**Robot floor cleaner that vacuums and mops**

**Who it is for**
- We build household robots that several retail brands sell as their own. Each brand reopens the price every year.
- Their customers want one flat, round robot that sweeps, vacuums and wipes floors while they are out.
- This is a lower-middle product. Cost comes right after cleaning and safety.

**Volume**
- 100,000 a year, all brands together.
- Each brand needs its own graphics on top without new moulding tools.

**Cleaning**
- Hard floors and short-pile carpet, with hair and grit.
- Sweeps wider than its body, to reach dirt along walls.
- Suction of at least 1,500 Pa with the inlet closed. Exhaust air passes a HEPA filter.
- At least 0.5 litre of dust and 140 ml of water; 0.35 kg together.

**Size and movement**
- Fits under furniture with 90 mm of clearance, and between chair legs 420 mm apart.
- At most 3.0 kg without water and dust.
- At least 0.25 m/s. The tyres stay on the floor in a 20 mm dip.
- Turns on the spot, notices furniture by touch and before touch, and stops at stairs.

**Power**
- 14.4 V, rated 25 W, 100 minutes on one charge.
- Keeps our present dock: 19 V, 0.6 A, with two sprung contacts 76 mm apart. They press upward 60 mm behind the robot's nose, at a working height of 9 to 10 mm.
- Full again within 6 hours.

**Use and environment**
- Homes; storage from -10 to 50 °C. Wet floors and a leaking tank must not reach the electrics.
- The owner empties the dust, fills the water and clears hair without tools.
- Must pass IEC 60335-2-2, including jammed motors.

**Design reasoning**

**What the floor and the furniture ask for**

The robot weighs at most 3.35 kg loaded, or 33 N. On carpet I allow a tenth of that as rolling drag, and about as much again for a wet cloth and a brush, so the wheels must push with 6 to 7 N. The harder cases are a wheel in a dip, a jammed motor and a stair edge.

A D-shaped body would reach further into corners, but it cannot turn when it stands against a wall. I choose a round body of 350 mm with both drive wheels on its middle line, so it turns within its own outline. A laser turret would give better maps, but my rim is at 80 mm and leaves only 10 mm for it. A gyroscope chip, which is not drawn, and wheel counters are to keep the lanes straight instead.

**Stacking water, dust and air in 80 mm**

Water held beside or above the dust bin would leak onto the boards. So the tank hangs under the chassis floor, from z = 4.5 to 18, and the bin stands above it, from 20.5 to 64.5. The bin's inside is about 167 cm² by 40 mm, or 0.67 litre. The filter box takes 0.12, which leaves 0.55. The tank is about 165 cm² by 9.9 mm, or 160 ml. It slides on two rails and feeds the cloth through three felt wicks.

A plain suction slot would be cheaper than a roller, but it leaves hair in carpet. I put a roller 38 mm behind the axle, with two rubber blades and two bristle strips. Fixed rigidly, it would either miss the floor or carry the robot. Its housing therefore swings on trunnions 50 mm ahead, 1.7 mm down and 3.5 mm up, and rides on two skids. A soft boot joins it to a fixed frame, so no seal has to slide.

The air goes through the bin's mesh, sponge and HEPA filter, then forward through a flat duct over the roller to the fan. The fan sees only clean air. An axial fan suits this height but gives little pressure. A 60 mm centrifugal impeller at 16,500 rpm has a tip speed of 52 m/s, and 1.2 × 52² is 3.2 kPa. Half of that is a fair expectation, about 1.6 kPa. A brushless motor of 15 W drives it, since brushes wear quickly at that speed.

The battery lies across the underside at x = -76, the main board above it in front, and the caster at the nose. Two side brushes at x = -100 reach 188 mm from the middle line, against 177 for the body.

**Keeping the tyres down**

Rigid wheels would lose grip as soon as the caster and cloth bridged a dip. Each wheel sits on an arm that pivots 69 mm ahead of the axle and falls 23°, which is 69 × sin 23° = 27 mm. A 24 N spring pulls 19.5 mm above the pivot, so the tyre presses with 24 × 19.5 / 69 = 6.8 N. At full drop the spring is about 7 mm shorter and its lever smaller, and 5 N remain. In normal running the arm lies on its upper stop, and the robot's weight adds grip.

The motor gives 2 W at 6,000 rpm, or 3.2 mN m. Three stages of 12:36 and one of 12:28 make 63:1. With 80 % efficiency that is 0.16 N m at the wheel, or 4.7 N on a 34 mm radius, and 9.4 N for both. At 84 rpm, of the 95 that the motor allows, the robot could run at 0.3 m/s. The driver limits a jammed wheel to 0.4 N m, which puts 41 N on the last gear's teeth. That gear is nylon, 5 mm wide in module 0.7, and runs against acetal. The wheel axle turns in a sintered bronze bush.

A bought gearmotor would save tools. My own train lets wheels and side brushes share one pinion and one compound gear, with eight of the latter per robot. At 800,000 a year that tool pays.

The roller needs 0.035 N m. Its motor gives 4.5 W at 7,500 rpm, 5.7 mN m, and 7.4:1 makes that about 0.04 after losses.

**Touch, stairs and the dock**

The bumper covers the front half and slides 4 mm against two light springs onto a left and a right switch. Infrared pairs look out through its window. Four sensors look down. The front ones stand 16 mm ahead of the caster's contact. From 0.3 m/s, braking at 0.4 g takes 0.3² / (2 × 3.9) = 11.5 mm, so only about 15 ms remain for the reaction.

Two nickel-plated brass plates, 18 mm square, face down at x = -116, y = ±38 and z = 9.4, where the dock's contacts press.

**Moulding 100,000 a year**

Nearly every shell part is injection moulded ABS with walls of about 2 mm and 0.6° of draft. Edges on which the mould's halves shut lean 3°. The side vents run along y rather than square to the wall, so one slide per side forms them. Two small slides form the split end of each side brush's post. The swing arms and the roller's gear case are glass-filled nylon: the arms carry gears, spring and wheel, and the case carries a hot motor. Roller core, blades and floor lip have a constant section, so they are extruded and cut.

For the brands I use a glass disc, 312 × 2 mm, printed on its back. Printed film would be lighter but scratches. Glass and ABS part by 156 × 80e-6 × 30 = 0.4 mm at -10 °C. Foam tape 0.8 mm thick shears by that much, and nothing touches the glass's edge. The glass costs me 378 g.

**Leads, assembly and service**

Apart from a short run at the battery's plug, leads run above the chassis floor to sockets round the main board's edge, with slack at the arms and the roller. Each kind of two-pole lead has its own plug series. A 6.3 A fuse carries the estimated 4.3 A with every motor jammed, so it won't stop a jam; the controller cuts off the stalled motor instead. Whether a jam stays safe when this cut-off fails is to be tested.

Wheel modules, brush drives, roller housing and fan are built on side benches. They drop into the chassis from above and are screwed down. Boards, top shell and bumper follow, then the battery from below, the glass, and last the roller with its guard, the brushes and the tank. The owner pulls the bin out backward, slides the tank off, and unclips the roller guard. The roller then tilts out downward from a flared drive socket. The side brushes snap onto their posts, which end in two nylon prongs with barbs 0.25 mm proud. About 4 N bends a prong that far; on a slope of 45° with a friction of 0.3 that takes a pull of 4 × 1.3 / 0.7 = 7.4 N, or 15 N for both. The battery lies behind the six screws of the cover above the brushes.

**Check against the brief**

- Height: met, 80 mm. Chair legs: met, 376 mm over the brush tips. Sweeping wider than the body: met, by 11 mm a side.
- Mass: met on estimate, 2.7 kg dry.
- Dust 0.55 litre, water 160 ml: met. The 0.35 kg sits about 120 mm behind the axle, 42 kg mm against 15 from the battery. How much load the caster keeps when both are full has to be worked out from all the masses before release, and then tested; if the caster lifts, the nose needs ballast or the battery must move forward.
- Suction: to be tested; I expect 1.6 kPa, a thin margin. HEPA filter: met with grade H13; the trade uses the word for H11 too, but that counts as EPA in EN 1822. H13 costs some airflow. Hair and grit on hard floors and carpet: to be tested.
- Speed: to be tested together with stairs. The drive gives 0.3 m/s, but the limit below leaves just the 0.25 asked for, and a lower one would miss it. Turning on the spot: met. Dip: met, 27 mm, with 5 N at the bottom.
- Touch and sight of furniture: provided, to be tested. Stairs: to be tested, because the front sensors give little warning. The controller therefore keeps the robot to 0.25 m/s, where braking takes 8 mm and 32 ms remain. After backing, the caster's contact lies up to 12 mm further forward, which leaves 4 mm; the robot then starts at 0.1 m/s, where braking takes 1.3 mm, until the caster trails again.
- Rated 25 W: to be tested with the controller's limit. With all motors at full speed I estimate 2 A, or 29 W. The controller therefore slows the fan whenever current times battery voltage passes 25 W, as a full pack stands at 16.8 V; 10 % less speed saves 4 of the fan's 15 W, and 29 - 4 = 25 W. With the inlet closed the fan draws less and keeps its full speed, as 10 % less would leave only 1.3 kPa; whether both hold together is to be tested.
- 100 minutes: not shown yet. Cells of 2,500 mAh would hold 14.4 × 2.5 = 36 Wh, which lasts only 86 minutes at 25 W. The pack therefore has cells of 3,000 mAh in the same size, at a higher price: 14.4 × 3 = 43.2 Wh last 104 minutes, but only if the pack gives its full nominal charge. The run takes 25 × 100 / 60 = 41.7 Wh, so the pack's supplier has to guarantee that much at this load, or the cells must hold more; that is to be tested.
- Dock: met in position and height. Charging: 3 / 0.6 = 5 hours, plus the final taper; to be tested against 6.
- Graphics without new moulding tools: met. Tool-free care: met for bin, tank, roller and side brushes. A screw in each brush would keep the owner from the hair wound under it, so the brushes pull off by hand; whether 15 N also holds them on in carpet is to be tested. The caster's roller has to be prised out; whether bare fingers manage it is to be tested.
- Leaks and wet floors: missed at the battery, otherwise to be tested. The tank drips onto the floor and not onto the boards, but battery, power switch and dock contacts lie as low as the tank or little higher. A soft boot, bonded to the chassis, therefore covers the switch, which is pressed through it, and a diode before the charger keeps the contacts dead away from the dock. Battery and plug need a chamber that keeps water out from below and vents a failing cell's gas above; its seal, the way out for the lead and the size of the vent have to be worked out.
- Storage from -10 to 50 °C and IEC 60335-2-2: to be tested. Cost: not costed.

The model that follows still lacks the battery's chamber, and I won't release it without one.

design.py (build123d, millimetres) builds the pieces and their assembly, and ends with product, the parts list, where each made piece names the folder of its shop programs. Its other words: bodies: what moves as one, the first standing still; joins: how the copies of a body hold; joints: a tree, each at 0 in the pose drawn; stops: copies that meet at the end of a range; couples: gears, screws, belts and cables; followers: pushed along until they touch; rolls: how it runs on the floor; springs: their two ends; cables: drawn only; order: each copy with the way it comes from, and how far; show: about six seconds of the product at work; along: threaded on before the wire is fixed; bends: pressed aside as the other moves; limbs: a latch, tab or flap that bends as part of its piece; yearly: how many are made in a year; spec: the ratings, loads, sizes and flows of such a product; drives: what moves each axis; tools: tool points with their payload. Part 1 of 4:

FILE: design.py
"""It drives toward -x; its left side is -y."""

from functools import cache
from math import acos, cos, degrees, pi, radians, sin, tan

from build123d import *


WALL = 2.2  # shell, bumper, chassis
THIN = 1.8  # gear cases, ducts, tank
DRAFT = 0.6
LEAN = tan(radians(DRAFT))
LAND = 2  # how far a moulded seat or journal runs without draft
SHUT = 3  # degrees that an edge leans where the mould's halves shut on each other
SHUT_LEAN = tan(radians(SHUT))
COVE = 1  # radius of inside corners between walls; outside, one wall more
SIDES, SIDE_NAMES = (-1, 1), ("left", "right")

# Thread-forming screws ST2.9 and ST2.2
PILOT, CLEAR, BOSS = 2.3, 3.2, 6.2
SMALL_PILOT, SMALL_CLEAR, SMALL_BOSS = 1.7, 2.5, 4.6
WELL = 6.8  # takes an ST2.9 head and the driver

# Skin
R, HEIGHT = 175, 80
FOOT, CREASE = 18, 65
RIDGE_OUT, RIDGE_IN = 171, 169.3
TOE_R, TOE_Z = 162, 74.5
LIP_Z = 72.4  # underside of the bumper's lip
GLASS_R, GLASS_T, GLASS_Z = 156, 2, 76
PLATE_TAPE, PLATE_TAPE_R = (12, 100, 0.8), 140
DECK = GLASS_Z - PLATE_TAPE[2]
DECK_R, LEDGE_R, LEDGE_STEP = 157.5, 164, -1
CEILING = DECK - WALL
BUMPER_END, SHELL_START, CHEEK_Y, RIDGE_BLEND = 4, 10, 162.3, 0.7
BUMP = 4  # bumper travel
END_RIB = (1.4, 0.5)  # inside each end of the bumper: thickness, and height at its foot
WINDOW_Y, WINDOW_Z, WINDOW_CORNER, WINDOW_LAP = 138.5, (32, 62), 3, 2.5
LAP_END = -98.5  # the lap ends square here, not in a feather edge
STRIP_TOP, STRIP_PROUD, STRIP_END, STRIP_IN = 28, 1.8, -1, 160.5
STRIP_POST_R, STRIP_POST_D, STRIP_POST_ANGLES = 166, 9.4, (48, 84)
KEY_X, KEY_L, KEY_W, KEY_PITCH = -101, 50, 17, 32
KEY_PLAY = 0.3  # under the deck, so that the cap never holds a switch down
KEY_FLANGE = CEILING - KEY_PLAY - 1.2
VENT_D, VENT_FROM, VENT_STEP, VENT_COLUMNS = 2.6, 84.5, 2.1, 16  # degrees from the tail
VENT_Z, VENT_RISE, VENT_ROWS, VENT_DIMPLE = 30, 3.5, 7, 0.9
VENT_OPEN = ((1.5, 5, 1, 5), (8.5, 13.5, 1, 6))  # columns and rows that go through
BAY_Y = 128  # half the opening for the bin's face

# Chassis and bottom cover
UNDER, FLOOR = 18.3, 20.5
FRONT_R, REAR_R = 170, 171.3
POST_TOP, POST_D = 62, 10.6
SHELL_SCREWS = [(x, s * y) for x, y in ((-62, 78.5), (52, 140), (96, 124)) for s in SIDES]
BELLY, COVER_T, COVER_R, COVER_FLAT_R, COVER_END = 10, 2, 155.5, 148, 6
COVER_SEAT, GATE_PAD = 14.6, (-2, 0)  # the pad ends 0.5 short of the cover, which leaves room for the gate's vestige
COVER_SCREWS = [(x, s * y) for x, y in ((-104, 17), (-40, 66), (-4, 20)) for s in SIDES]
UNDER_BOSS = 12.5
PILLAR_X = -144.5
RIBS = [((-57, -14, 62, 63.6), 34), ((4, 5.6, -0.1, 35), 34), ((-110, -96, 7, 8.6), 26), ((95.2, 96.8, 106, 119.5), 56),
        *[((-54, 2, y, y + 1.4), 12.6) for y in (8, 36, 80)], *[((x, x + 1.4, -0.1, 81), 12.6) for x in (-54, -26)]]  # x and y from and to, and the z that each reaches
RIGHT_RIBS = [((42, 69, 105.2, 106.8), 48), ((51.2, 52.8, 106, 136), 48)]  # on the left the exhaust duct stands there
RIM_TOP, SKIN_PLAY = 28, 0.25
PACK, PACK_X = (37, 133, 19), -76.5  # four 18650 cells, two by two
POCKET = (37.8, 133.8, 33.2)
PAD = (20, 80, 3)
PACK_PLUG, PACK_PLUG_AT, PACK_LEAD = (18, 10, 6), (-77.5, -77), (-93, -77)  # the pack unplugs under the bottom cover
PACK_WINDOW = (-96.8, -89.3, -82, -70.5)  # passes that plug end on
PLATE_AT, PLATE_Z, PLATE, PLATE_T, PLATE_BEND = (-116, 38), 9.4, 18, 0.5, 0.5
PLATE_SEAT, PLATE_FOOT, PLATE_SCREW = 14.6, 7, 12.5
PLATE_TAB, PLATE_TAB_TOP = 2.8, 28  # takes a 2.8 x 0.5 push-on receptacle, DIN 46244
TAB_X, TAB_Y = -152, (52, 74)  # the strip's tabs work springs and switches
BUMP_SPRING_Y, BUMP_SPRING_Z, BUMP_SPRING_D, BUMP_SPRING_L, BUMP_WIRE = 56, 24, 5.5, 16, 0.4
BUMP_PRELOAD, BUMP_PEG, BUMP_RAMP_TOP = 5, 10.3, 40
BUMP_SWITCH_Y, BUMP_SWITCH_Z = 67.5, 22.7
POWER_AT, POWER_CUT = (72, 140), (13.7, 8.5)
CLIFF_PLACES = ((-142, 33, 75), (-84, 122, 90))  # x, y, heading
CLIFF_CUP, CLIFF_SEAT, CLIFF_SCREW, CLIFF_T = (14, 9), 24, 12.5, 1.2
CLIFF_DEPTH, CLIFF_PANE = 11, (13.6, 8.6, 0.5, 1.1)  # length, width, thickness, corner

# Lever switch 13 x 6 and tactile switch 6 x 6 x 5
SWITCH, SWITCH_PITCH, SWITCH_PRESSED = (12.8, 6.5, 5.8), 6.5, 6.1  # pressed to midway between its trip and its end
SWITCH_PEG, SWITCH_PILOT, SWITCH_BOSS = 1.96, 1.3, 4.2  # it stands on a peg, and an ST1.7 screw holds it
LEVER_AT, LEVER_L, LEVER_LIFT = (-5.4, 5.3), 10.8, 12.5
TACT_H, TACT_TRAVEL = 5, 0.25

# Boards
BOARD_T = 1.6
MAIN_X, MAIN_SIZE, MAIN_Z, MAIN_CHAMFER = -104, (68, 110), 42, 8
MAIN_SCREWS = [(x, s * y) for x, y in ((-122, 30), (-75, 50)) for s in SIDES]
KEY_BOARD, KEY_BOARD_TOP, KEY_SCREW_Y = (52, 40), 65, 15.5
ARC_R, ARC_HALF, ARC_Z, ARC_SCREW_ANGLES = (151.5, 166), 41, 44, (6.5, 33)
CLIFF_BOARD = (-8, 16, 12)  # from, to, width
EYE_ANGLES, BEACON_ANGLE = (-38, -26, -13, 0, 13, 26, 38), 19.5  # infrared pairs and dock receivers, from the nose
CABLE_BEND = 3.3  # radius, in diameters
CLIFF_PLUG, KEY_PLUG, ARC_PLUG_R = (6.8, 0), (19, 11.5), 155.5
# JST sockets, from the middle of the main board
MAIN_PLUGS = {"battery": (28, -39), "power": (28, -27.5), "fan": (29.5, -16.5), "keys": (29.5, -4), "bumper board": (-29.5, -14), "charge": (0.25, -50.5),
              "roller": (0.25, 50.5)}
MAIN_PLUGS |= {f"{side} {name}": (x, s * y) for s, side in zip(SIDES, SIDE_NAMES)
               for name, x, y in (("wheel", 14, 50.5), ("side cliff", -8.5, 50.5), ("brush", -17, 50.5), ("front cliff", -29.5, 31),
                                  ("bumper switch", -29.5, 40))}

# Gears: module, teeth, profile shift; they and their pins run in a silicone grease that is safe on plastics
PINION, WHEEL_36 = (0.5, 12, 0.25), (0.5, 36, -0.25)
FINAL_PINION, FINAL_WHEEL = (0.7, 12, 0.25), (0.7, 28, -0.25)
ROLLER_PINION, ROLLER_WHEEL = (0.6, 12, 0.25), (0.6, 48, -0.25)
ROLLER_MID, ROLLER_OUT = (0.7, 19, 0), (0.7, 35, 0)
THINNING = 0.05  # of each tooth, for backlash
FACE, STEP, GEAR_L = 2.8, 3.3, 6.6  # face width, layer to layer, compound gear
PIN_D, PIN_RUN, PIN_TIGHT, PIN_BOSS, PIN_FLOOR = 2, 2.12, 1.98, 4.4, 0.9  # gear pins stand captive in blind holes
PIN_SLOT = 0.6  # how much longer than wide a cover's further pin holes are
ARM_PIN_L, BRUSH_PIN_L, ROLLER_PIN_L, PINION_BORE = 20, 16, 14, 1.96
END_PLAY = 0.15

# Motors with 24.4 cans
CAN_D, CAN_370, CAN_300 = 24.4, 30.8, 12.3
FACE_370, FACE_300 = (6.4, 17, 3), (6.2, 16, 2)  # boss, screw pitch and thread of the standard 370 and 300 faces

# Wheel modules
WHEEL_R, WHEEL_W, RIM_R, TREADS = 34, 16, 30, 30
ARM_Y, ARM_BASE, ARM_DEPTH, ARM_HALF = 129, 2, 18.5, 13
PIVOT_X, PIVOT_D, PIVOT_L, PIVOT_TUBE, DROP = -69, 4, 40, (-25.7, 6.7), 23
FIRST_LAYER, FINAL_L, AXLE_SEAT = 2.8, 8.6, 6
ARM_SCREWS = [(x, s * 13.9) for x in (-42, -10) for s in SIDES]
BLADE_H, BLADE_T = 23.3, 2.4
HOOK, ANCHOR_D, HOOK_THROAT, HOOK_H, HOOK_BARB, ANCHOR_WINDOW = 3, 4, 1.6, 3.2, 1, 7.6  # the spring's loops drop over an open hook on the arm and a post in the bracket
SPRING_Y, SPRING_RISE, SPRING_D, SPRING_WIRE, HOOK_X = 132, 19.5, 6, 0.8, (-63.5, 31)
HOUSE = [(-75, 103), (-64.5, 103), (-64.5, 87), (-35, 87), (-35, 110), (37, 110), (37, 138), (17, 138), (17, 152), (-64.5, 152), (-64.5, 136), (-75, 136)]
HOUSE_T, HOUSE_ROOF, HUMP = 2, 58, (-27, 27, 110.8, 130, 69.5)
HOUSE_SCREWS = [(-72, 95), (-27, 102), (25, 146)]
MOTOR_LEAD, SWITCH_LEAD, DROP_SWITCH_Y = (-50, 93), (-42, 116), 116
LEAD_SLOT = 8  # joins both leads' ways, and passes their JST PH plug of 17.8 x 4.5

# Side brushes
BRUSH_AT, BRUSH_R, TUFT_ANGLES = (-100, 102), 86, (185, 94)
TUFT_Z, TUFT_ROOT, TUFT_START, TUFT_TIP, STRANDS = 7.2, (4, 2.6), 10, 15, 7
BRUSH_HEADING, BRUSH_HALF, BRUSH_LID, BRUSH_LAYER = 240, 13, 34.8, 23.1
BRUSH_SCREWS = [(8, 16), (8, -16), (52, 0)]
BRUSH_HEX, BRUSH_SEAT, BRUSH_TOP, BRUSH_EAR = 5, 8.6, 12.6, 28
HUB_R, HUB_Z, HUB_ARM, HUB_BOSS, HUB_CATCH_Z = 13, (4.6, 9.5), 18, 9.2, 6.9  # the arms end short of the cliff sensor

# Roller module, about the roller's axis
ROLLER_X, ROLLER_Z, ROLLER_HALF, CORE_R, CORE_HEX = 38, 20, 76, 11, 10
BLADE_R, BRISTLE_R = ROLLER_Z + 0.4, ROLLER_Z + 1  # the floor, on which the guard's skids ride, bends both aside
SKID_Y, SKID_HALF = (79.6, 81.6), 22
TROUGH_R, TROUGH_HALF, TROUGH_FOOT, TROUGH_SPLIT = 21.5, 84, -14, 3.5
FLOAT_X, FLOAT_Y, SINK, FLOAT = -50, 40, 2, 4  # degrees that it follows the floor down and up
OUTLET_Z, DUCT_HALF, MOUTH_X = (7, 18), 53, 64
BOOT_L, BOOT_T, BOOT_RIM = 8, 0.6, 6
INLET_HALF, INLET_T, INLET_TABS, INLET_TAB_W = 62.5, 2, (-22, 22), 10
FLOAT_SPRING_Y, FLOAT_SPRING_Z, FLOAT_SPRING_D, FLOAT_WIRE = -70, 24, 9, 0.6
CATCH_Y, CATCH_W = 68, 12
ROLLER_HEADING, ROLLER_CASE, ROLLER_LAYER, ROLLER_BUSH = 210, 13.2, 4.3, (12, 14, 4)
SOCKET_PLAY = 0.3  # in the bush, which closes when it is pressed in, while the nylon journal swells in damp air and heat
DRIVE_SQUARE, DRIVE_PLAY, DRIVE_LAND, DRIVE_TILT = 6, 0.3, (2.8, 5.8), 10  # the land counts from the gear case's seat
ROLLER_SCREWS = [(4, -16.5), (-35.5, -3.5), (12, 12)]  # x and depth; the first two hold the case to the housing
CAP_PITCH = 13

# Fan
FAN_AT, VOLUTE_OFF, VOLUTE_R, IMPELLER_R, EYE_R, BLADES = (-26, -6), (2.5, 3), 36.5, 30, 13, 9
SCROLL_Z, DUCT_Z, DUCT_H = 38, 52.5, 8
IMPELLER_Z, SHROUD_Z = 41, 48.3
FAN_SCREW_R, FAN_SCREW_ANGLES = 41, (60, 130, 235)
FAN_MOTOR_Z, FAN_MOTOR_SCREW_R = 25, 16
DUCT_X = MOUTH_X + BOOT_L + INLET_T
GASKET_W, GASKET_T = 4, 4  # the latched bin squeezes both gaskets by 20 to 25 %
SPOUT = 88.5
EXHAUST = [(-14, -90.4), (-14, -105.4), (41.6, -105.4), (41.6, -143), (34.5, -156.5), (23.5, -160), (23.5, -185), (130, -185), (130, -161), (65.6, -111.3),
           (65.6, -90.4)]  # the room from the fan's spout to the left vent
EXHAUST_EAR, EXHAUST_POST = (-19.5, -87), (76, -136)

# Caster; its stem and shoulder are greased like the gears
CASTER_X, CASTER_R, CASTER_W, TRAIL = -132, 9, 16, 6
FORK_SKIRT, FORK_W, CASTER_PIN, CASTER_THROAT = 12.5, 22.4, (3, 20), 2.6
FINGER_T, FINGER_ROOT, FINGER_SLIT = 1.8, 17, 1.1
DOME_R, DOME_Z, STEM_D, STEM_TOP = 20.5, 24, 7, 35

# Bin and tank
BIN_X, BIN_HALF, BIN_R, BIN_TOP, BIN_T = 70, 105, 172.4, 62.5, 2
PORT_X, PORT_HALF = 76.5, 65.5  # the front wall stands back between its corners
INLET_Z, LID_TAB_X, LID_TAB = [ROLLER_Z + z for z in OUTLET_Z], 122, 12.5
FLAP, FLAP_ROOT, FLAP_OPEN = (111, 16.4, 0.3), 3, 70  # width, height, thickness; the band that is bonded; degrees
LATCH_X, LATCH_HALF, LATCH_Z, LATCH_DEPTH, LATCH_TRAVEL, SHELF_Z = 165, 14, (42, 58), 6.4, 3.2, 28
LATCH_SPRING_D, LATCH_WIRE = 5.5, 0.5
BARB_Y, BIN_OVER = 7, 0.5  # the bin goes this far past its place, so that the barbs rise behind the shell
FILTER_X, FILTER_HALF, FILTER_Z, SPONGE_T, HEPA_T = (PORT_X + 0.15, PORT_X + 50), 58, 43, 3, 8
FRAME_T, MESH_T, FRAME_CATCH, FRAME_BARB = 1.6, 0.2, 9, 6
TANK_X, TANK_HALF, TANK_R, TANK_Z, RAIL_X, RAIL_W = 72, 110, 167, (4.5, 16.2), (78, 120), 4  # the rails reach behind the tank's centre of mass
PLUG_AT, WICKS = (130, 55), [(95, -70), (105, 0), (95, 70)]
CLOTH_T, TAPE_T, WICK_D, WICK_H = 5, 1, 6, 5  # the tank presses the cloth on the floor
MOP_STRIP, MOP_PATCH, MOP_PATCH_R, MOP_PATCH_ANGLE = (12, 208), (16, 50), 148, 32
TANK_CATCH, TANK_NOTCH = 164, (146, 10)  # the notch frees the catch's tab


def centres(pinion, wheel):
    return pinion[0] * (pinion[1] + wheel[1]) / 2


def polar(radius, angle, about=(0, 0)):
    return about[0] + radius * cos(radians(angle)), about[1] + radius * sin(radians(angle))


def both(points):
    return [(x, s * y) for x, y in points for s in SIDES]


MESH = centres(PINION, WHEEL_36)
HOOK_Z = SPRING_RISE - 0.5  # the shoulder under the spring's loop, above the pivot
SPRING_X = (HOOK_X[0] - HOOK - 1, HOOK_X[1] + ANCHOR_D + SPRING_WIRE / 2)  # its loops lie round hook and post
ARM_PINS = [-centres(FINAL_PINION, FINAL_WHEEL) - k * MESH for k in (2, 1, 0)]
ARM_MOTOR = ARM_PINS[0] - MESH
BRUSH_PINS, BRUSH_MOTOR = [(MESH, 0), (2 * MESH, 0)], (3 * MESH, 0)
BLADE_REACH = PIVOT_X + BLADE_H * sin(radians(DROP)) + BLADE_T / 2 * cos(radians(DROP))
ROLLER_PIN = polar(centres(ROLLER_MID, ROLLER_OUT), ROLLER_HEADING)
ROLLER_MOTOR = polar(centres(ROLLER_PINION, ROLLER_WHEEL), ROLLER_HEADING, ROLLER_PIN)
FLOAT_AT = (ROLLER_X + FLOAT_X, ROLLER_Z + TROUGH_SPLIT)
FLOAT_SPRING_L = CEILING - ROLLER_Z - FLOAT_SPRING_Z
STRIP_POSTS = both([polar(STRIP_POST_R, 180 - a) for a in STRIP_POST_ANGLES])
ARC_SCREWS = both([polar(sum(ARC_R) / 2 - 1, 180 - a) for a in ARC_SCREW_ANGLES])
FAN_SCREWS = [polar(FAN_SCREW_R, a, VOLUTE_OFF) for a in FAN_SCREW_ANGLES]
FAN_MOTOR_SCREWS = [polar(FAN_MOTOR_SCREW_R, a) for a in (0, 120, 240)]
CAP_SCREWS = both([(FLOAT_AT[0] + s * CAP_PITCH / 2, FLOAT_Y + 5) for s in SIDES])
INLET_X = DUCT_X - INLET_T
PLATES = [Location((PLATE_AT[0], s * PLATE_AT[1], PLATE_Z), 90 - s * 90) for s in SIDES]
CLIFFS = [Location((x, s * y, 0), s * a) for x, y, a in CLIFF_PLACES for s in SIDES]
BRUSH_DRIVES = [Location((BRUSH_AT[0], s * BRUSH_AT[1], 0), s * BRUSH_HEADING) for s in SIDES]


# ---------------------------------------------------------------- features

def cut(*shapes):
    add(list(shapes), mode=Mode.SUBTRACT)


def prism(sketch, z0, z1, angle=DRAFT):
    """The outline at z0, drawn in by the draft angle on its way to z1."""
    way = 1 if z1 > z0 else -1
    with BuildPart() as body:
        extrude(sketch.moved(Pos(0, 0, z0)), abs(z1 - z0), dir=(0, 0, way))
        if angle:
            draft([f for f in body.faces() if abs(f.normal_at().Z) < 0.01], Plane((0, 0, z0), z_dir=(0, 0, way)), angle)
    return body.part


def level_edges(shape, z):
    return shape.edges().filter_by(lambda e: all(abs((e @ t).Z - z) < 1e-3 for t in (0, 0.5, 1)))


def rounded_end(body, z, radius):
    """The body with the rim of its flat end at z rounded."""
    with BuildPart() as rounded:
        add(body)
        fillet(level_edges(rounded, z), radius)
    return rounded.part


def add_coved(builder, bodies, z, radius=COVE):
    """Adds bodies that stand on a face at z, and rounds the corner at their feet."""
    add(bodies)
    feet = level_edges(builder.part, z).filter_by(lambda e: any(body.distance_to(e @ 0.5) < 1e-3 for body in bodies) and e.is_interior)
    fillet(feet, radius)


def tub(outline, mouth, floor, convex, concave=COVE, angle=DRAFT):
    """A drafted prism with its upright corners rounded, and its floor's rim like the convex ones."""
    with BuildPart() as body:
        add(prism(outline, mouth, floor, angle))
        upright = lambda: body.edges().filter_by(lambda e: abs((e % 0.5).Z) > 0.9)
        corners = upright()
        inner = corners.filter_by(lambda e: e.is_interior)
        outer = [e.center() for e in corners if e not in inner]
        if inner:
            fillet(inner, concave)
        fillet([upright().sort_by_distance(point)[0] for point in outer] + level_edges(body, floor), convex)
    return body.part


def block(x0, x1, y0, y1, z0, z1, corner=0, angle=DRAFT):
    with BuildSketch() as outline, Locations(((x0 + x1) / 2, (y0 + y1) / 2)):
        RectangleRounded(abs(x1 - x0), abs(y1 - y0), corner) if corner else Rectangle(abs(x1 - x0), abs(y1 - y0))
    return prism(outline.sketch, z0, z1, angle)


def box(x0, x1, y0, y1, z0, z1):
    return block(x0, x1, y0, y1, z0, z1, angle=0)


def pegs(points, d, z0, z1, angle=DRAFT):
    """Round posts or core pins, d across at z0."""
    with BuildSketch() as outline:
        Circle(d / 2)
    one = prism(outline.sketch, z0, z1, angle)
    return [one.moved(Pos(*p)) for p in points]


def peg(d, z0, z1, at=(0, 0), angle=DRAFT):
    return pegs([at], d, z0, z1, angle)[0]


def holes(points, d, z0, z1):
    return pegs(points, d, z0, z1, 0)


def pilots(points, d, mouth, bottom):
    """Cored screw holes, d across at the mouth."""
    return pegs(points, d, mouth, bottom, 0.55)


def waisted(points, d, parting, *ends):
    """Through holes that two core pins form: d across where they meet."""
    return [pin for end in ends for pin in pegs(points, d, parting, end, -0.55)]


def seat(d, bottom, mouth, at=(0, 0), flare=DRAFT):
    """A bore that grips: a straight land at its bottom, and draft from there to its mouth."""
    land = bottom + (LAND if mouth > bottom else -LAND)
    return peg(d, bottom, land, at, 0) + peg(d, land, mouth, at, -flare)


def journal(d, root, end):
    return seat(d, root, end, flare=-DRAFT)


def rod(d, z0, z1, at=(0, 0)):
    return peg(d, z0, z1, at, 0)


def rod_y(d, y0, y1, x, z):
    return rod(d, y0, y1, (x, -z)).moved(Rot(-90, 0, 0))


def polygon(points, grow=0):
    with BuildSketch() as outline:
        Polygon(*points, align=None)
        if grow:
            offset(amount=grow, kind=Kind.INTERSECTION)
    return outline.sketch


def pill(length, width, x=0):
    with BuildSketch() as outline, Locations((x, 0)):
        SlotOverall(length, width)
    return outline.sketch


def hexagon(flats):
    with BuildSketch() as outline:
        RegularPolygon(flats / 2, 6, major_radius=False)
    return outline.sketch


def square(side):
    with BuildSketch() as outline:
        Rectangle(side, side)
    return outline.sketch


def turned(profile):
    """A body of revolution about z, from (radius, z) corners."""
    with BuildPart() as body:
        revolve(polygon(profile).moved(Rot(90, 0, 0)), Axis.Z)
    return body.part


def along_y(sketch, y0, y1):
    """A side view (x, z), carried from y0 to y1."""
    return prism(sketch, -y0, -y1, 0).moved(Rot(90, 0, 0))


def along_x(body):
    """Lays a body that is drawn along z, with x for y and y for z, along x."""
    return body.moved(Plane.YZ.location)


def common(*shapes):
    with BuildPart() as body:
        add(shapes[0])
        for shape in shapes[1:]:
            add(shape, mode=Mode.INTERSECT)
    return body.part


def flat_at(place, point=(0, 0)):
    return tuple((place * Pos(*point)).position)[:2]


@cache
def teeth(gear):
    """Involute spur teeth of 20 degrees, one of them on +x."""
    module, count, shift = gear
    pitch, pressure = module * count / 2, radians(20)
    base, root, tip = pitch * cos(pressure), pitch - (1.25 - shift) * module, pitch + (1 + shift) * module
    involute = lambda a: tan(a) - a
    half = lambda r: degrees((pi / 2 + 2 * shift * tan(pressure)) / count - THINNING / 2 / pitch + involute(pressure) - involute(acos(min(base / r, 1))))
    start = max(base, root)
    flank = (start, (start + tip) / 2, tip)
    gap = [(start, half(start)), (root, half(start)), (root, 360 / count - half(start)), (start, 360 / count - half(start))]
    with BuildLine() as tooth:
        ThreePointArc(*[polar(r, -half(r)) for r in flank])
        Line(polar(tip, -half(tip)), polar(tip, half(tip)))
        ThreePointArc(*[polar(r, half(r)) for r in flank[::-1]])
        Polyline(*[polar(*p) for p in (gap if start > root else gap[1:3])])
    return Face(Wire([edge.rotate(Axis.Z, 360 * k / count) for k in range(count) for edge in tooth.edges()]))


def meshed(angle, driver, driven, heading):
    """How far a gear is turned to mesh with one that stands at this angle; heading leads from that one to it."""
    return heading + 180 + 180 / driven[1] - (angle - heading) * driver[1] / driven[1]


# ---------------------------------------------------------------- skin

def skin_r(z):
    return R - (z - FOOT) * LEAN


RIM_OUT = [(R, FOOT), (skin_r(CREASE), CREASE), (RIDGE_OUT, HEIGHT), (RIDGE_IN, HEIGHT), (TOE_R, TOE_Z)]
RIM_IN = [(RIDGE_IN - 1.1, HEIGHT - 3.6), (RIDGE_IN + 0.2, HEIGHT - 3.6), (skin_r(CREASE) - WALL, CREASE), (R - WALL, FOOT)]
SHELL_IN = [(0, CEILING), (DECK_R - 0.6, CEILING), (TOE_R - 0.8, TOE_Z - 2.7), (TOE_R + 0.2, TOE_Z - 2.7), *RIM_IN]
DECK_TOP = [(DECK_R, GLASS_Z), (GLASS_R + 0.5, GLASS_Z), (GLASS_R + 0.4, DECK), (0, DECK)]
FAR = R + 30


def behind(x):
    """All that lies behind x, with draft toward the top."""
    return block(x, FAR, -FAR, FAR, FOOT - 1, HEIGHT + 1)


def ahead(x):
    return block(-FAR, x, -FAR, FAR, FOOT - 3, HEIGHT + 1)


def bay_opening():
    return block(BIN_X, FAR, -BAY_Y - 0.3, BAY_Y + 0.3, FOOT - 1, CREASE - 0.1)


def between_cheeks(x0):
    """The room from x0 backward; it widens toward the foot."""
    return block(x0, FAR, -CHEEK_Y, CHEEK_Y, HEIGHT, FOOT, angle=-SHUT)


def between_end_ribs():
    """The room up to the bumper's ends; it widens toward the foot."""
    half = R - WALL - END_RIB[1]
    return block(-FAR, BUMPER_END + (HEIGHT - FOOT) * SHUT_LEAN, -half, half, FOOT, HEIGHT, angle=SHUT)


def vent_pins(side):
    # The holes run along y, not square to the wall, so that one slide forms them
    pins, way = [], Vector(0, side, 0)
    for row in range(VENT_ROWS):
        for k in range(VENT_COLUMNS):
            column, z = k + 0.5 * (1 - row % 2), VENT_Z + row * VENT_RISE
            through = any(c0 <= column <= c1 and r0 <= row <= r1 for c0, c1, r0, r1 in VENT_OPEN)
            angle = VENT_FROM - column * VENT_STEP
            start = Vector(*polar(skin_r(z), side * angle), z) - way * (4 if through else VENT_DIMPLE / sin(radians(angle)))
            pins.append(Solid.make_cylinder(VENT_D / 2, 6, Plane(start, z_dir=way)))
    return pins


def spring_peg(root, tip, at):
    """Holds one end of the roller's spring."""
    return peg(7.6, root, tip, at, 8) - peg(3.6, tip, root, at, 2)


def key_screws():
    return [(KEY_X, s * KEY_SCREW_Y) for s in SIDES]


@cache
def make_top_shell():
    ledge = LIP_Z - 0.2
    with BuildPart() as shell:
        add(turned([*RIM_OUT, (TOE_R - 0.5, TOE_Z - 0.4), *DECK_TOP, *SHELL_IN]))
        fillet(shell.edges().group_by(Axis.Z)[-1].filter_by(GeomType.CIRCLE) + level_edges(shell.part, TOE_Z - 0.4), RIDGE_BLEND)
        # A cheek closes each end of the rim, behind the bumper's gap; its inner edge leans
        under_rim = turned([(TOE_R - 2, FLOOR + 0.2), (R - 1, FLOOR + 0.2), (skin_r(CREASE) - 1, CREASE), (RIDGE_IN + 0.5, HEIGHT - 2), (TOE_R, TOE_Z - 1.2),
                            (TOE_R - 2, TOE_Z - 1.2)])
        add(common(under_rim, box(0, 2 * SHELL_START, -FAR, FAR, FOOT, HEIGHT)) - behind(SHELL_START + WALL) - between_cheeks(LEDGE_STEP))
        rear_deck = common(rod(2 * TOE_R - 1, 0, HEIGHT), box(LEDGE_STEP, FAR, -FAR, FAR, 0, HEIGHT))
        cut(box(-FAR, SHELL_START + 2, -FAR, FAR, 0, HEIGHT + 1) - behind(SHELL_START) - rear_deck)
        # In front the deck steps down to a ledge, on which the bumper's lip slides
        front = turned([*DECK_TOP[::-1], (DECK_R + 0.1, ledge), (LEDGE_R - 0.1, ledge), (LEDGE_R, ledge - WALL), (DECK_R - 2, ledge - WALL),
                        (DECK_R - 2.1, CEILING), (0, CEILING)])
        add(common(front, box(-FAR, LEDGE_STEP, -FAR, FAR, 0, HEIGHT)))
        cut(*[prism(pill(BOSS + 1.6 + BUMP, BOSS + 1.6, BUMP / 2), ledge + 0.1, CREASE).moved(Pos(*p)) for p in STRIP_POSTS])
        cut(bay_opening(), prism(pill(KEY_L + 0.8, KEY_W + 0.8, KEY_X), DECK + 1, CEILING - 1))
        # Bosses, and the ribs that stiffen the deck and hold the bin down
        add(pegs(SHELL_SCREWS, BOSS + 0.2, CEILING + 0.5, POST_TOP) + pegs(key_screws(), BOSS, CEILING + 0.5, KEY_BOARD_TOP))
        low = BIN_TOP + BIN_T + 0.25
        lead_in = along_y(polygon([(BIN_X, low), (128, low), (142, low + 4), (142, DECK), (BIN_X, DECK)]), -FAR, FAR)
        add([common(block(PORT_X + 4, 140, y - 0.7, y + 0.7, CEILING + 0.5, low), lead_in) for y in (-70, 0, 70)])
        add([block(x - 0.6, x + 0.6, -100, 100, CEILING + 0.5, CEILING - 4.5)
             for x in (-52, 0, 52)] + [block(-52, 52, y - 0.6, y + 0.6, CEILING + 0.5, CEILING - 4.5) for y in (-50, 0, 50)])
        add(spring_peg(CEILING, CEILING - 5, (ROLLER_X, FLOAT_SPRING_Y)))
        add(block(LATCH_X + LATCH_DEPTH - 0.1, R - WALL - 0.2, -10, 10, CREASE + 5, CREASE - 0.1))  # a square face for the bin's latch
        cut(*pilots(SHELL_SCREWS, PILOT, POST_TOP, POST_TOP + 10), *pilots(key_screws(), PILOT, KEY_BOARD_TOP, CEILING))
        cut(*vent_pins(-1), *vent_pins(1))
    return shell.part


def make_top_plate():
    with BuildPart() as glass:
        add(turned([(0, 0), (GLASS_R, 0), (GLASS_R, GLASS_T - 0.5), (GLASS_R - 0.5, GLASS_T), (0, GLASS_T)]))
        cut(prism(pill(KEY_L + 1.6, KEY_W + 1.6, KEY_X), 0, GLASS_T, 0))
    return glass.part


def make_plate_tape():
    with BuildPart() as tape:
        Box(*PLATE_TAPE, align=(Align.CENTER, Align.CENTER, Align.MIN))
    return tape.part


def make_key_cap():
    top, stems = GLASS_Z + GLASS_T + 0.2, [(s * KEY_PITCH / 2, 0) for s in SIDES]
    with BuildPart() as cap:
        add(prism(pill(KEY_L, KEY_W), CEILING - KEY_PLAY, top))
        fillet(cap.edges().group_by(Axis.Z)[-1], 0.5)
        add(prism(pill(KEY_L + 4, KEY_W + 4), KEY_FLANGE, CEILING - KEY_PLAY))
        cut(rounded_end(prism(pill(KEY_L - 3, KEY_W - 3), KEY_FLANGE, top - 1.6), top - 1.6, COVE / 2))
        add(pegs(stems, 3, top - 1, KEY_BOARD_TOP + TACT_H))
    return cap.part


def window_outline(grow, x0=-90, x1=-FAR):
    return along_x(block(-WINDOW_Y - grow, WINDOW_Y + grow, WINDOW_Z[0] - grow, WINDOW_Z[1] + grow, x0, x1, WINDOW_CORNER + grow, 0))


def window_pane(outer, inner, grow):
    """A piece of the wall between two depths under the skin, its edges drafted toward the nose."""
    z0, z1, bevel = WINDOW_Z[0] - grow + 0.05, WINDOW_Z[1] + grow - 0.05, 0.05 * (inner - outer)
    band = turned([(skin_r(z0) - outer, z0 + bevel), (skin_r(z1) - outer, z1 - bevel), (skin_r(z1) - inner, z1), (skin_r(z0) - inner, z0)])
    return common(band, window_outline(grow), along_x(block(-WINDOW_Y - grow, WINDOW_Y + grow, 0, HEIGHT, -94, -FAR)))


@cache
def make_bumper():
    with BuildPart() as bumper:
        add(turned([*RIM_OUT, (TOE_R, LIP_Z), (TOE_R + 1, LIP_Z), *RIM_IN]))
        fillet(bumper.edges().group_by(Axis.Z)[-1].filter_by(GeomType.CIRCLE), RIDGE_BLEND)
        lining = turned([(TOE_R + 5, FOOT), (R - 1, FOOT), (skin_r(CREASE) - 1, CREASE), (RIDGE_IN + 0.5, HEIGHT - 3), (TOE_R + 5, HEIGHT - 3)])
        add(common(lining, box(0, SHELL_START, -FAR, FAR, FOOT, HEIGHT)) - ahead(BUMPER_END - END_RIB[0]) - between_end_ribs())  # end ribs
        add(ahead(BUMPER_END), mode=Mode.INTERSECT)
        under_rim = turned([(TOE_R, FOOT), (RIDGE_IN + 0.5, FOOT), (RIDGE_IN + 0.5, HEIGHT - 2), (RIDGE_IN, HEIGHT - 2), (TOE_R, TOE_Z - 1.2)])
        add([common(boss, under_rim) for boss in pegs(STRIP_POSTS, BOSS, HEIGHT, POST_TOP)])
        cut(*pilots(STRIP_POSTS, PILOT, POST_TOP, POST_TOP + 11), window_outline(0))
    return bumper.part


def make_sensor_window():
    with BuildPart() as window:
        add(window_pane(0.05, WALL + 0.5, -0.05))
        add(window_pane(WALL, WALL + 1.3, WINDOW_LAP) - box(LAP_END, 0, -FAR, FAR, 0, HEIGHT))  # bonded behind the wall
    return window.part


def gate_relief():
    """A pocket in the strip's nose, open downward, for the vestige of the bumper's gate."""
    side = polygon([(-R - 0.55, FOOT - THIN), (2 - R, FOOT - THIN), (0.5 - R, FOOT + 2), (-R - 0.5, FOOT + 2)])
    return common(along_y(side, -FAR, FAR), block(-FAR, 0, -4.5, 4.5, FOOT - THIN, FOOT + 2, angle=SHUT))


@cache
def make_bumper_strip():
    low, out, wall_in = FOOT - THIN, R + STRIP_PROUD, R - WALL - 0.1
    with BuildPart() as strip:
        add(turned([(STRIP_IN, low), (out - 1, low), (out, low + 1), (out - 0.2, STRIP_TOP - 1), (out - 1, STRIP_TOP), (R + 0.15, STRIP_TOP), (R + 0.05, FOOT),
                    (wall_in, FOOT), (wall_in - 0.2, FOOT + 2.5), (wall_in - 1.5, FOOT + 2.5), (wall_in - 1.6, FOOT), (STRIP_IN, FOOT)]))
        add(ahead(STRIP_END), mode=Mode.INTERSECT)
        # Room for the bumper's gate and the swing arms, screw posts, and tabs with spring seats
        cut(gate_relief(), *[common(rod(2 * (STRIP_IN + 5.5), low, FOOT), box(-80, -30, s * 100, s * FAR, low, FOOT)) for s in SIDES])
        add(pegs(STRIP_POSTS, STRIP_POST_D, FOOT, POST_TOP))
        cut(*pegs(STRIP_POSTS, WELL, low, POST_TOP - WALL), *holes(STRIP_POSTS, CLEAR, FOOT, POST_TOP))
        for s in SIDES:
            add(block(TAB_X - WALL, TAB_X, s * TAB_Y[0], s * (TAB_Y[1] + 1), low, STRIP_TOP))
            # As the strip goes in from below, a ramp presses the free spring back along its peg, and two cheeks centre it
            tip, y = TAB_X - BUMP_PRELOAD - 0.6, s * BUMP_SPRING_Y
            ramp = polygon([(tip - 2, low), (TAB_X - 1, low), (TAB_X - 1, STRIP_TOP - 1), (TAB_X - 0.2, STRIP_TOP), (tip, BUMP_RAMP_TOP), (tip - 2, BUMP_RAMP_TOP)])
            add(common(block(tip - 1.4, TAB_X + 1, y - 1.1, y + 1.1, low, BUMP_RAMP_TOP), along_y(ramp, -FAR, FAR)))
            cheek = polygon([(TAB_X - 2, low), (TAB_X + 2, low), (TAB_X + 2, BUMP_SPRING_Z - 1), (TAB_X - 0.5, STRIP_TOP), (TAB_X - 2, STRIP_TOP)])
            add([common(block(TAB_X - 1, TAB_X + 1.2, y + t * 2.9, y + t * 4.1, low, STRIP_TOP), along_y(cheek, -FAR, FAR)) for t in SIDES])
    return strip.part


# ---------------------------------------------------------------- chassis

def pocket_room(grow=0, z0=UNDER):
    return tub(polygon(rectangle(PACK_X - POCKET[0] / 2, PACK_X + POCKET[0] / 2, POCKET[1]), grow), z0, POCKET[2] + grow, COVE + grow)


def dome_room(grow=0, z0=UNDER):
    return rounded_end(peg(2 * (DOME_R + grow), z0, DOME_Z + grow, (CASTER_X, 0)), DOME_Z + grow, COVE + grow)


def bump_switch_holes(side):
    """The screw's, then the peg's."""
    return [(TAB_X + BUMP + SWITCH_PRESSED, side * (BUMP_SWITCH_Y + s * SWITCH_PITCH / 2)) for s in SIDES]


def rail_window(side):
    """Widens from the top of the tank's rail up through the floor."""
    return block(*RAIL_X, side * (TANK_HALF - 0.3), side * (TANK_HALF + RAIL_W + 0.3), TANK_Z[1] - 0.1, FLOOR, angle=-SHUT)


def spring_window(side):
    """Widens from the underside of the spring's peg down through the floor."""
    spring_seat, y = TAB_X + BUMP_SPRING_L, side * BUMP_SPRING_Y
    return block(spring_seat - BUMP_PEG - 0.3, spring_seat + 0.1, y - 1.6, y + 1.6, BUMP_SPRING_Z - 1.4, UNDER, angle=-SHUT)


def fan_posts():
    return [flat_at(Pos(*FAN_AT), p) for p in FAN_SCREWS]


@cache
def make_chassis():
    dome, pillar = (CASTER_X, 0), (PILLAR_X, 0)
    below, drives = both(HOUSE_SCREWS) + [EXHAUST_EAR], [flat_at(place, p) for place in BRUSH_DRIVES for p in BRUSH_SCREWS]
    cliff_screws = [flat_at(place, (CLIFF_SCREW, 0)) for place in CLIFFS]
    plate_screws = [flat_at(place, (0, -PLATE_SCREW)) for place in PLATES]
    spring_seat, rail = TAB_X + BUMP_SPRING_L, TANK_HALF + RAIL_W + 0.25
    with BuildPart() as chassis:
        # Floor, with its openings
        add(common(rod(2 * FRONT_R, UNDER, FLOOR, (BUMP, 0)), box(-FAR, SHELL_START + 1, -FAR, FAR, 0, HEIGHT)))
        add(common(rod(2 * REAR_R, UNDER, FLOOR), box(SHELL_START + 1, FAR, -FAR, FAR, 0, HEIGHT)))
        openings = [box(ROLLER_X - 27.5, BIN_X - 2, -TROUGH_HALF - 4, TROUGH_HALF + 4, UNDER, FLOOR),
                    box(-1, 57, TROUGH_HALF - 9, TROUGH_HALF + 18, UNDER, FLOOR)]
        openings += [prism(polygon([(x, s * y) for x, y in HOUSE[1:-1]][::s]), UNDER, FLOOR, 0) for s in SIDES]
        openings += [box(-CLIFF_CUP[0] / 2 - 0.15, CLIFF_CUP[0] / 2 + 0.15, -CLIFF_CUP[1] / 2 - 0.15, CLIFF_CUP[1] / 2 + 0.15, UNDER, FLOOR).moved(place)
                     for place in CLIFFS]
        for s in SIDES:  # each of the bumper's tabs stops on the floor's edge under its switch, so that a knock on one corner trips it too
            openings += [box(-FAR, TAB_X + BUMP + x, s * (TAB_Y[0] - 0.6), s * y, UNDER, FLOOR) for x, y in ((0, TAB_Y[1] + 1.5), (1.5, BUMP_SPRING_Y + 4.7))]
        openings += holes(both([BRUSH_AT]), 14, UNDER, FLOOR) + [block(*PACK_WINDOW, UNDER, FLOOR, 1, 0)]
        openings += [box(-PLATE_TAB / 2 - 0.2, PLATE_TAB / 2 + 0.2, PLATE / 2 - 0.8, PLATE / 2 + 0.3, 0, FLOOR).moved(place) for place in PLATES]
        openings += [box(INLET_X - 0.1, DUCT_X + 0.1, y - INLET_TAB_W / 2 - 0.3, y + INLET_TAB_W / 2 + 0.3, UNDER, FLOOR) for y in INLET_TABS]
        openings += holes([flat_at(place, p) for place in BRUSH_DRIVES for p in BRUSH_PINS], PIN_BOSS + 0.4, UNDER, FLOOR)
        openings += [box(-POWER_CUT[0] / 2, POWER_CUT[0] / 2, -POWER_CUT[1] / 2, POWER_CUT[1] / 2, UNDER, FLOOR).moved(Pos(*POWER_AT))]
        openings += [box(TANK_CATCH, TANK_CATCH + 4.1, -7, 7, UNDER, FLOOR)]  # the tank's catch
        for x, y in STRIP_POSTS:  # the rear two notches guide the bumper, and stop it forward
            play, s = (0 if x > -50 else 0.6), (1 if y > 0 else -1)
            openings.append(box(x - STRIP_POST_D / 2 - (30 if play else 0), x + STRIP_POST_D / 2 + BUMP + 1, y - s * (STRIP_POST_D / 2 + 0.2 + play), s * FAR,
                                UNDER, FLOOR))
        cut(*openings)
        # Battery pocket, caster socket, and a rim that closes on the shell under the vents
        out, level = R - WALL - SKIN_PLAY, (UNDER + FLOOR) / 2
        rim = turned([(out - 2.2, level), (out, level), (out - 0.1, RIM_TOP - 1), (out - 0.8, RIM_TOP), (out - 2.1, RIM_TOP)])
        rims = [common(rim, block(SHELL_START + 4, 112, s * BIN_HALF, s * FAR, UNDER, VENT_Z)) for s in SIDES]
        add_coved(chassis, [pocket_room(2, FLOOR - 1), dome_room(WALL, FLOOR - 1), *rims], FLOOR)
        # The screens behind the bumper's gaps, and the sides and stops of the bin's bay
        for s in SIDES:
            screen = block(-6, 20, s * (CHEEK_Y - 2.4), s * (CHEEK_Y - 0.1), FLOOR - 1, POST_TOP)
            side = block(BIN_X - 2, 131, s * (BIN_HALF - 0.2), s * (BIN_HALF + 2.2), FLOOR - 1, POST_TOP) - block(LID_TAB_X - 9, FAR, -FAR, FAR, HEIGHT, 44)
            add_coved(chassis, [screen, side, block(BIN_X - 2, BIN_X - BIN_OVER + 0.43, s * 90, s * (BIN_HALF + 1), FLOOR - 1, POST_TOP - 2)], FLOOR, COVE / 2)
        # Posts
        add_coved(chassis, [peg(STEM_D + 4.6, DOME_Z, STEM_TOP, dome), peg(9.6, DOME_Z, CEILING, pillar)], DOME_Z + WALL, COVE / 2)
        above = [(SHELL_SCREWS, POST_D, POST_TOP), (MAIN_SCREWS[:2], BOSS + 0.3, MAIN_Z), (ARC_SCREWS, BOSS + 0.2, ARC_Z), (fan_posts(), BOSS + 0.2, SCROLL_Z),
                 (cliff_screws, SMALL_BOSS, CLIFF_SEAT), (drives, BOSS - 0.3, BRUSH_EAR), (COVER_SCREWS, BOSS, FLOOR + 2),
                 (plate_screws, SMALL_BOSS, FLOOR + 2), ([EXHAUST_POST], BOSS + 0.6, DUCT_Z)]
        under = [(below, BOSS, UNDER_BOSS), (COVER_SCREWS, BOSS, COVER_SEAT), (plate_screws, SMALL_BOSS, PLATE_SEAT), ([GATE_PAD], 4.4, UNDER_BOSS)]
        add([post for points, d, top in above for post in pegs(points, d, FLOOR - 1, top)] + pegs(MAIN_SCREWS[2:], BOSS, POCKET[2] + 1, MAIN_Z))
        add([post for points, d, foot in under for post in pegs(points, d, UNDER + 1, foot)])
        features = []
        for s in SIDES:
            y = s * (FLOAT_Y + 5)
            features += [
                block(INLET_X - 2.2, DUCT_X + 2.2, s * (INLET_HALF - 2.5), s * (INLET_HALF + 2.3), FLOOR - 1, FILTER_Z)
                - block(INLET_X - 0.1, DUCT_X + 0.1, 0, s * (INLET_HALF + 0.15), FLOOR, FILTER_Z, angle=-DRAFT),  # guide of the inlet frame
                block(RAIL_X[0] + 0.2, RAIL_X[1] - 0.2, s * rail, s * (rail + 2), UNDER + 1, TANK_Z[1] - 2.1, angle=0),
                box(RAIL_X[0] + 0.2, RAIL_X[1] - 0.2, s * (TANK_HALF + 0.4), s * rail, TANK_Z[1] - 2.1, TANK_Z[1] - 0.1),  # the tank's rail
                block(TANK_X - 2, TANK_X, s * 92, s * 104, UNDER + 1, TANK_Z[1] - 0.5),  # and its stop
                block(spring_seat, spring_seat + 2, s * BUMP_SPRING_Y - 3.5, s * BUMP_SPRING_Y + 3.5, FLOOR - 1, BUMP_SPRING_Z + 4),
                box(spring_seat - BUMP_PEG, spring_seat + 1, s * BUMP_SPRING_Y - 1.3, s * BUMP_SPRING_Y + 1.3, BUMP_SPRING_Z - 1.4, BUMP_SPRING_Z + 1.4),
                *pegs(bump_switch_holes(s), SWITCH_BOSS, FLOOR - 1, BUMP_SWITCH_Z), rod(SWITCH_PEG, FLOOR, BUMP_SWITCH_Z + 3, bump_switch_holes(s)[1]),
                *[block(FLOAT_AT[0] + t * 2.65, FLOAT_AT[0] + t * 5, y - s * 3.25, y + s * 2, FLOOR - 1, FLOAT_AT[1] + 2.65) for t in SIDES],  # saddle of the roller's trunnion
                box(FLOAT_AT[0] - 3, FLOAT_AT[0] + 3, y - s * 3.1, y + s * 1.8, FLOOR - 1, FLOAT_AT[1] - 2.6)]
        x, y = PACK_PLUG[0] / 2 + 0.1, PACK_PLUG[1] / 2 + 0.1
        nest = block(-x - 1.4, x + 1.4, -y - 1.4, y + 1.4, UNDER + 1, UNDER - 3) - box(-x, x, -y, y, BELLY, UNDER) - box(-2 * x, 2 * x, -3, 3, BELLY, UNDER)
        features.append(nest.moved(Pos(*PACK_PLUG_AT)))
        # A grid of ribs over and under the floor
        for ribs, sides in ((RIBS, SIDES), (RIGHT_RIBS, SIDES[1:])):
            features += [block(x0, x1, s * y0, s * y1, level, z) for (x0, x1, y0, y1), z in ribs for s in sides]
        add(features + pegs(CAP_SCREWS, SMALL_BOSS, FLOOR - 1, FLOAT_AT[1] + 2.65))
        cut(pocket_room(), dome_room(), peg(6, DOME_Z - 1, CEILING - 2, pillar), *pegs(SHELL_SCREWS, WELL + 0.2, UNDER, POST_TOP - WALL),
            *[window(s) for window in (rail_window, spring_window) for s in SIDES])
        cut(journal(STEM_D + 0.25, DOME_Z, STEM_TOP).moved(Pos(*dome)), *holes(SHELL_SCREWS, CLEAR, FLOOR, POST_TOP),
            *waisted(below + drives + COVER_SCREWS, PILOT - 0.15, (UNDER + FLOOR) / 2, BELLY, BRUSH_EAR),
            *waisted(cliff_screws + plate_screws + CAP_SCREWS, SMALL_PILOT - 0.1, (UNDER + FLOOR) / 2, BELLY, BRUSH_EAR),
            *pilots(MAIN_SCREWS[2:], PILOT, MAIN_Z, POCKET[2] + 1.2), *holes([bump_switch_holes(s)[0] for s in SIDES], SWITCH_PILOT, UNDER, BUMP_SWITCH_Z))
        for points, top in ((MAIN_SCREWS[:2], MAIN_Z), (ARC_SCREWS, ARC_Z), (fan_posts(), SCROLL_Z), ([EXHAUST_POST], DUCT_Z)):  # tall posts are cored from below
            cut(*pilots(points, PILOT, top, top - 9), *pegs(points, 3, UNDER, top - 10.5))
    return chassis.part

@cache
def make_bottom_cover():
    top, slope = BELLY + COVER_T, UNDER - 2.8
    with BuildPart() as cover:
        add(turned([(0, BELLY), (COVER_FLAT_R, BELLY), (COVER_R, slope), (COVER_R + 0.05, UNDER), (0, UNDER)]))
        add(block(-FAR, COVER_END, -FAR, FAR, UNDER, BELLY), mode=Mode.INTERSECT)
        room = turned([(0, top), (COVER_FLAT_R - 0.7, top), (COVER_R - 2, slope + 1), (COVER_R - 1.95, UNDER), (0, UNDER)])
        cut(common(room, rounded_end(block(-FAR, COVER_END - 2, -FAR, FAR, UNDER, top), top, COVE)))
        add(pegs(COVER_SCREWS, WELL + 3.6, top - 1, COVER_SEAT))
        cut(*pegs(COVER_SCREWS, WELL, BELLY, COVER_SEAT - 2), *holes(COVER_SCREWS, CLEAR, BELLY, UNDER), rod(2 * DOME_R, BELLY, UNDER, (CASTER_X, 0)),
            *holes(both([BRUSH_AT]), HUB_BOSS + 1.6, BELLY, UNDER),
            *[block(HOUSE[1][0], 20, s * HOUSE[4][1], s * FAR, UNDER + 1, BELLY - 1, 3) for s in SIDES],
            *[block(-8, 8, -5.5, 5.5, UNDER + 1, BELLY - 1, 1).moved(place) for place in CLIFFS[:2]],
            *[block(-8, 30, -5.5, 5.5, UNDER + 1, BELLY - 1, 1).moved(place) for place in CLIFFS[2:]],
            *[box(-PLATE / 2 - 0.2, PLATE / 2 + 0.2, -PLATE / 2 - 0.3, PLATE / 2 + 0.3, BELLY, top).moved(Pos(*p)) for p in both([PLATE_AT])])
    return cover.part


def make_charging_plate():
    """Its crown lies on z = 0. A foot is screwed to the chassis; the other leg bears on the floor, and its tab stands up through it."""
    half, t, foot, tip = PLATE / 2, PLATE_T, PLATE_SEAT - PLATE_Z, PLATE_TAB_TOP - PLATE_Z
    line = [(-half - PLATE_FOOT - t, foot - t / 2), (t / 2 - half, foot - t / 2), (t / 2 - half, t / 2), (half - t / 2, t / 2), (half - t / 2, tip + t)]
    with BuildPart() as plate:
        with BuildSketch(Plane.YZ) as section:
            with BuildLine():
                FilletPolyline(*line, radius=PLATE_BEND + t / 2)
                offset(amount=t / 2, side=Side.BOTH, kind=Kind.INTERSECTION)
            make_face()
        extrude(section.sketch, half, both=True)
        add(box(-half, half, -half - PLATE_FOOT, half + 1, -1, tip), mode=Mode.INTERSECT)
        cut(rod(SMALL_CLEAR, 1, tip, (0, -PLATE_SCREW)), *[box(s * PLATE_TAB / 2, s * PLATE, 0, PLATE, UNDER - PLATE_Z, tip) for s in SIDES])
    return plate.part


def make_battery():
    with BuildPart() as pack:
        add(box(-PACK[0] / 2, PACK[0] / 2, -PACK[1] / 2, PACK[1] / 2, 0, PACK[2]))
        fillet(pack.edges().filter_by(Axis.Y), 8)
    return pack.part


def make_battery_plug():
    with BuildPart() as plug:
        Box(*PACK_PLUG, align=(Align.CENTER, Align.CENTER, Align.MAX))
        chamfer(plug.edges().filter_by(Axis.X).group_by(Axis.Z)[0], 0.8)
    return plug.part


def make_battery_pad():
    with BuildPart() as pad:
        add(block(-PAD[0] / 2, PAD[0] / 2, -PAD[1] / 2, PAD[1] / 2, -PAD[2], 0, 2, 0))
    return pad.part


def make_cliff_housing():
    length, width = CLIFF_CUP
    with BuildPart() as cup:
        add(block(-length / 2, length / 2, -width / 2, width / 2, 0, -CLIFF_DEPTH, 1.2))
        add(block(CLIFF_BOARD[0], CLIFF_BOARD[1], -CLIFF_BOARD[2] / 2, CLIFF_BOARD[2] / 2, 0, CLIFF_T, 1.5))
        # Two tunnels, so that the sensor sees the floor and not its own lamp
        cut(*[block(s * 0.52, s * (length / 2 - 1.2), 1.2 - width / 2, width / 2 - 1.2, -CLIFF_DEPTH, CLIFF_T, 0.4) for s in SIDES],
            rod(SMALL_CLEAR, 0, CLIFF_T, (CLIFF_SCREW, 0)))
    return cup.part


def make_cliff_window():
    """Keeps dust out of the tunnels, and passes infrared only."""
    with BuildPart() as pane:
        with BuildSketch() as outline:
            RectangleRounded(*CLIFF_PANE[:2], CLIFF_PANE[3])
        extrude(outline.sketch, CLIFF_PANE[2])
    return pane.part


def make_caster_fork():
    outer, top, skirt = DOME_R - 1.8, DOME_Z - 1.5, FORK_SKIRT
    skid = polygon([(-outer, top), (-outer, skirt), (TRAIL - 3, 5), (TRAIL + 3.5, 5), (outer - 3, skirt), (outer - 3, top)])  # the cheeks ride up a sill
    with BuildPart() as fork:
        add(rounded_end(peg(2 * outer, skirt, top), top, COVE + 2))
        add_coved(fork, [peg(STEM_D + 3, top, DOME_Z, angle=2)], top)
        add(journal(STEM_D, DOME_Z, STEM_TOP + 0.3))
        cut(peg(2 * outer - 4, skirt, top - 2))
        cheeks = [block(-outer, outer, s * (CASTER_W / 2 + 0.2), s * FORK_W / 2, top - 1.5, 0) for s in SIDES]
        add([common(cheek, peg(2 * outer - 2, top, 0), along_y(skid, -outer, outer)) for cheek in cheeks])
        fillet(level_edges(fork.part, top - 2), COVE)
        cut(*pilots([(0, 0)], PILOT, STEM_TOP + 0.3, DOME_Z + 1.5), peg(3.6, top - 2, DOME_Z))
        # The pin clicks into two blind slots, so that the roller can be prised out from below and cleaned
        (d, length), throat = CASTER_PIN, CASTER_THROAT / 2
        mouth = polygon([(TRAIL + x, CASTER_R + z) for x, z in ((-throat, 0), (-throat, -1.2), (-1.9, -4.5), (1.9, -4.5), (throat, -1.2), (throat, 0))])
        cut(rod_y(d, -length / 2 - 0.1, length / 2 + 0.1, TRAIL, CASTER_R), along_y(mouth, -length / 2 - 0.1, length / 2 + 0.1))
        # Two slits free each slot's front jaw as a finger, which springs aside for the pin; the solid rear jaw takes the knocks
        slit = lambda x: rounded_end(block(x, x + FINGER_SLIT, -FORK_W / 2 - 1, FORK_W / 2 + 1, FINGER_ROOT, 0, angle=-DRAFT), FINGER_ROOT, 0.4)
        jaw = TRAIL - d / 2
        cut(slit(jaw - FINGER_T - FINGER_SLIT), slit(jaw) - box(0, TRAIL, -length / 2 - 0.1, length / 2 + 0.1, 0, CASTER_R))
    return fork.part


def pin_profile(d, length):
    return [(0, 0), (0.4 * d, 0), (d / 2, 0.1 * d), (d / 2, length - 0.1 * d), (0.4 * d, length), (0, length)]


def make_caster_roller():
    half = CASTER_W / 2
    with BuildPart() as roller:
        with BuildSketch(Plane.XZ) as section:
            with BuildLine():
                ThreePointArc((CASTER_R - 1.5, -half), (CASTER_R, 0), (CASTER_R - 1.5, half))
                Polyline((CASTER_R - 1.5, half), (1.6, half), (1.6, -half), (CASTER_R - 1.5, -half))
            make_face()
        revolve(section.sketch, Axis.Z)
        cut(*[turned([(3.2, s * half), (6, s * half), (5.85, s), (3.35, s)]) for s in SIDES])
    return roller.part


# ---------------------------------------------------------------- gears

def compound(wheel, pinion, face, length, bore=PIN_RUN):
    with BuildPart() as gear:
        extrude(teeth(wheel), face, dir=(0, 0, 1))
        extrude(teeth(pinion), length, dir=(0, 0, 1))
        cut(rod(bore, 0, length))
    return gear.part


def motor_pinion(gear):
    with BuildPart() as pinion:
        extrude(teeth(gear), FACE + 1, dir=(0, 0, 1))
        cut(rod(PINION_BORE, 0, FACE + 1))
    return pinion.part


def pin_sockets(points, mouth, pin_end):
    """Blind holes in a gear case's cover, for the free ends of its pins, which stand in a row along x. The first is round and locates the cover;
    the others are slots along the row, which take up the two mouldings' shrinkage and still bear the teeth's push across it."""
    d, bottom = PIN_D + 0.05, pin_end + END_PLAY
    slot = prism(pill(d + PIN_SLOT, d), bottom, bottom - LAND, 0) + prism(pill(d + PIN_SLOT, d), bottom - LAND, mouth, -DRAFT)
    return [seat(d, bottom, mouth, points[0]), *[slot.moved(Pos(*p)) for p in points[1:]]]


def pin_bosses(points, z0, ends):
    """They hold those holes."""
    return [prism(pill(PIN_BOSS + PIN_SLOT, PIN_BOSS), z0, z1).moved(Pos(*p)) if k else peg(PIN_BOSS, z0, z1, p) for k, (p, z1) in enumerate(zip(points, ends))]


def make_motor_pinion():
    return motor_pinion(PINION)


def make_compound_gear():
    return compound(WHEEL_36, PINION, FACE, GEAR_L)


def make_third_gear():
    return compound(WHEEL_36, FINAL_PINION, FACE, FINAL_L)


def make_axle_gear():
    with BuildPart() as gear:
        extrude(teeth(FINAL_WHEEL), -5, dir=(0, 0, 1))
        cut(turned([(3.5, -5), (7, -5), (6.9, -2.5), (3.5, -2.5)]))
        add(peg(7.2, -2, -9.5))
        cut(rod(3.42, -9.5, 0))
    return gear.part


# ---------------------------------------------------------------- wheel modules
# Arm, cover and wheel are drawn about the axle, with z pointing out of the robot

def arm_outline(inset):
    nose, half = ARM_MOTOR - 7 + inset, ARM_HALF - inset
    with BuildSketch() as outline:
        with BuildLine():
            FilletPolyline((0, half), (nose, half), (nose, -half), (0, -half), radius=4 - inset)
            ThreePointArc((0, -half), (half, 0), (0, half))
        make_face()
    return outline.sketch


def motor_screws(at, face=FACE_370):
    return [(at[0], at[1] + s * face[1] / 2) for s in SIDES]


def motor_holes(at, z0, z1, face=FACE_370):
    return [rod(face[0] + 0.1, z0, z1, at), *holes(motor_screws(at, face), face[2] + 0.2, z0, z1)]


def arm_layer(k):
    return FIRST_LAYER + k * STEP
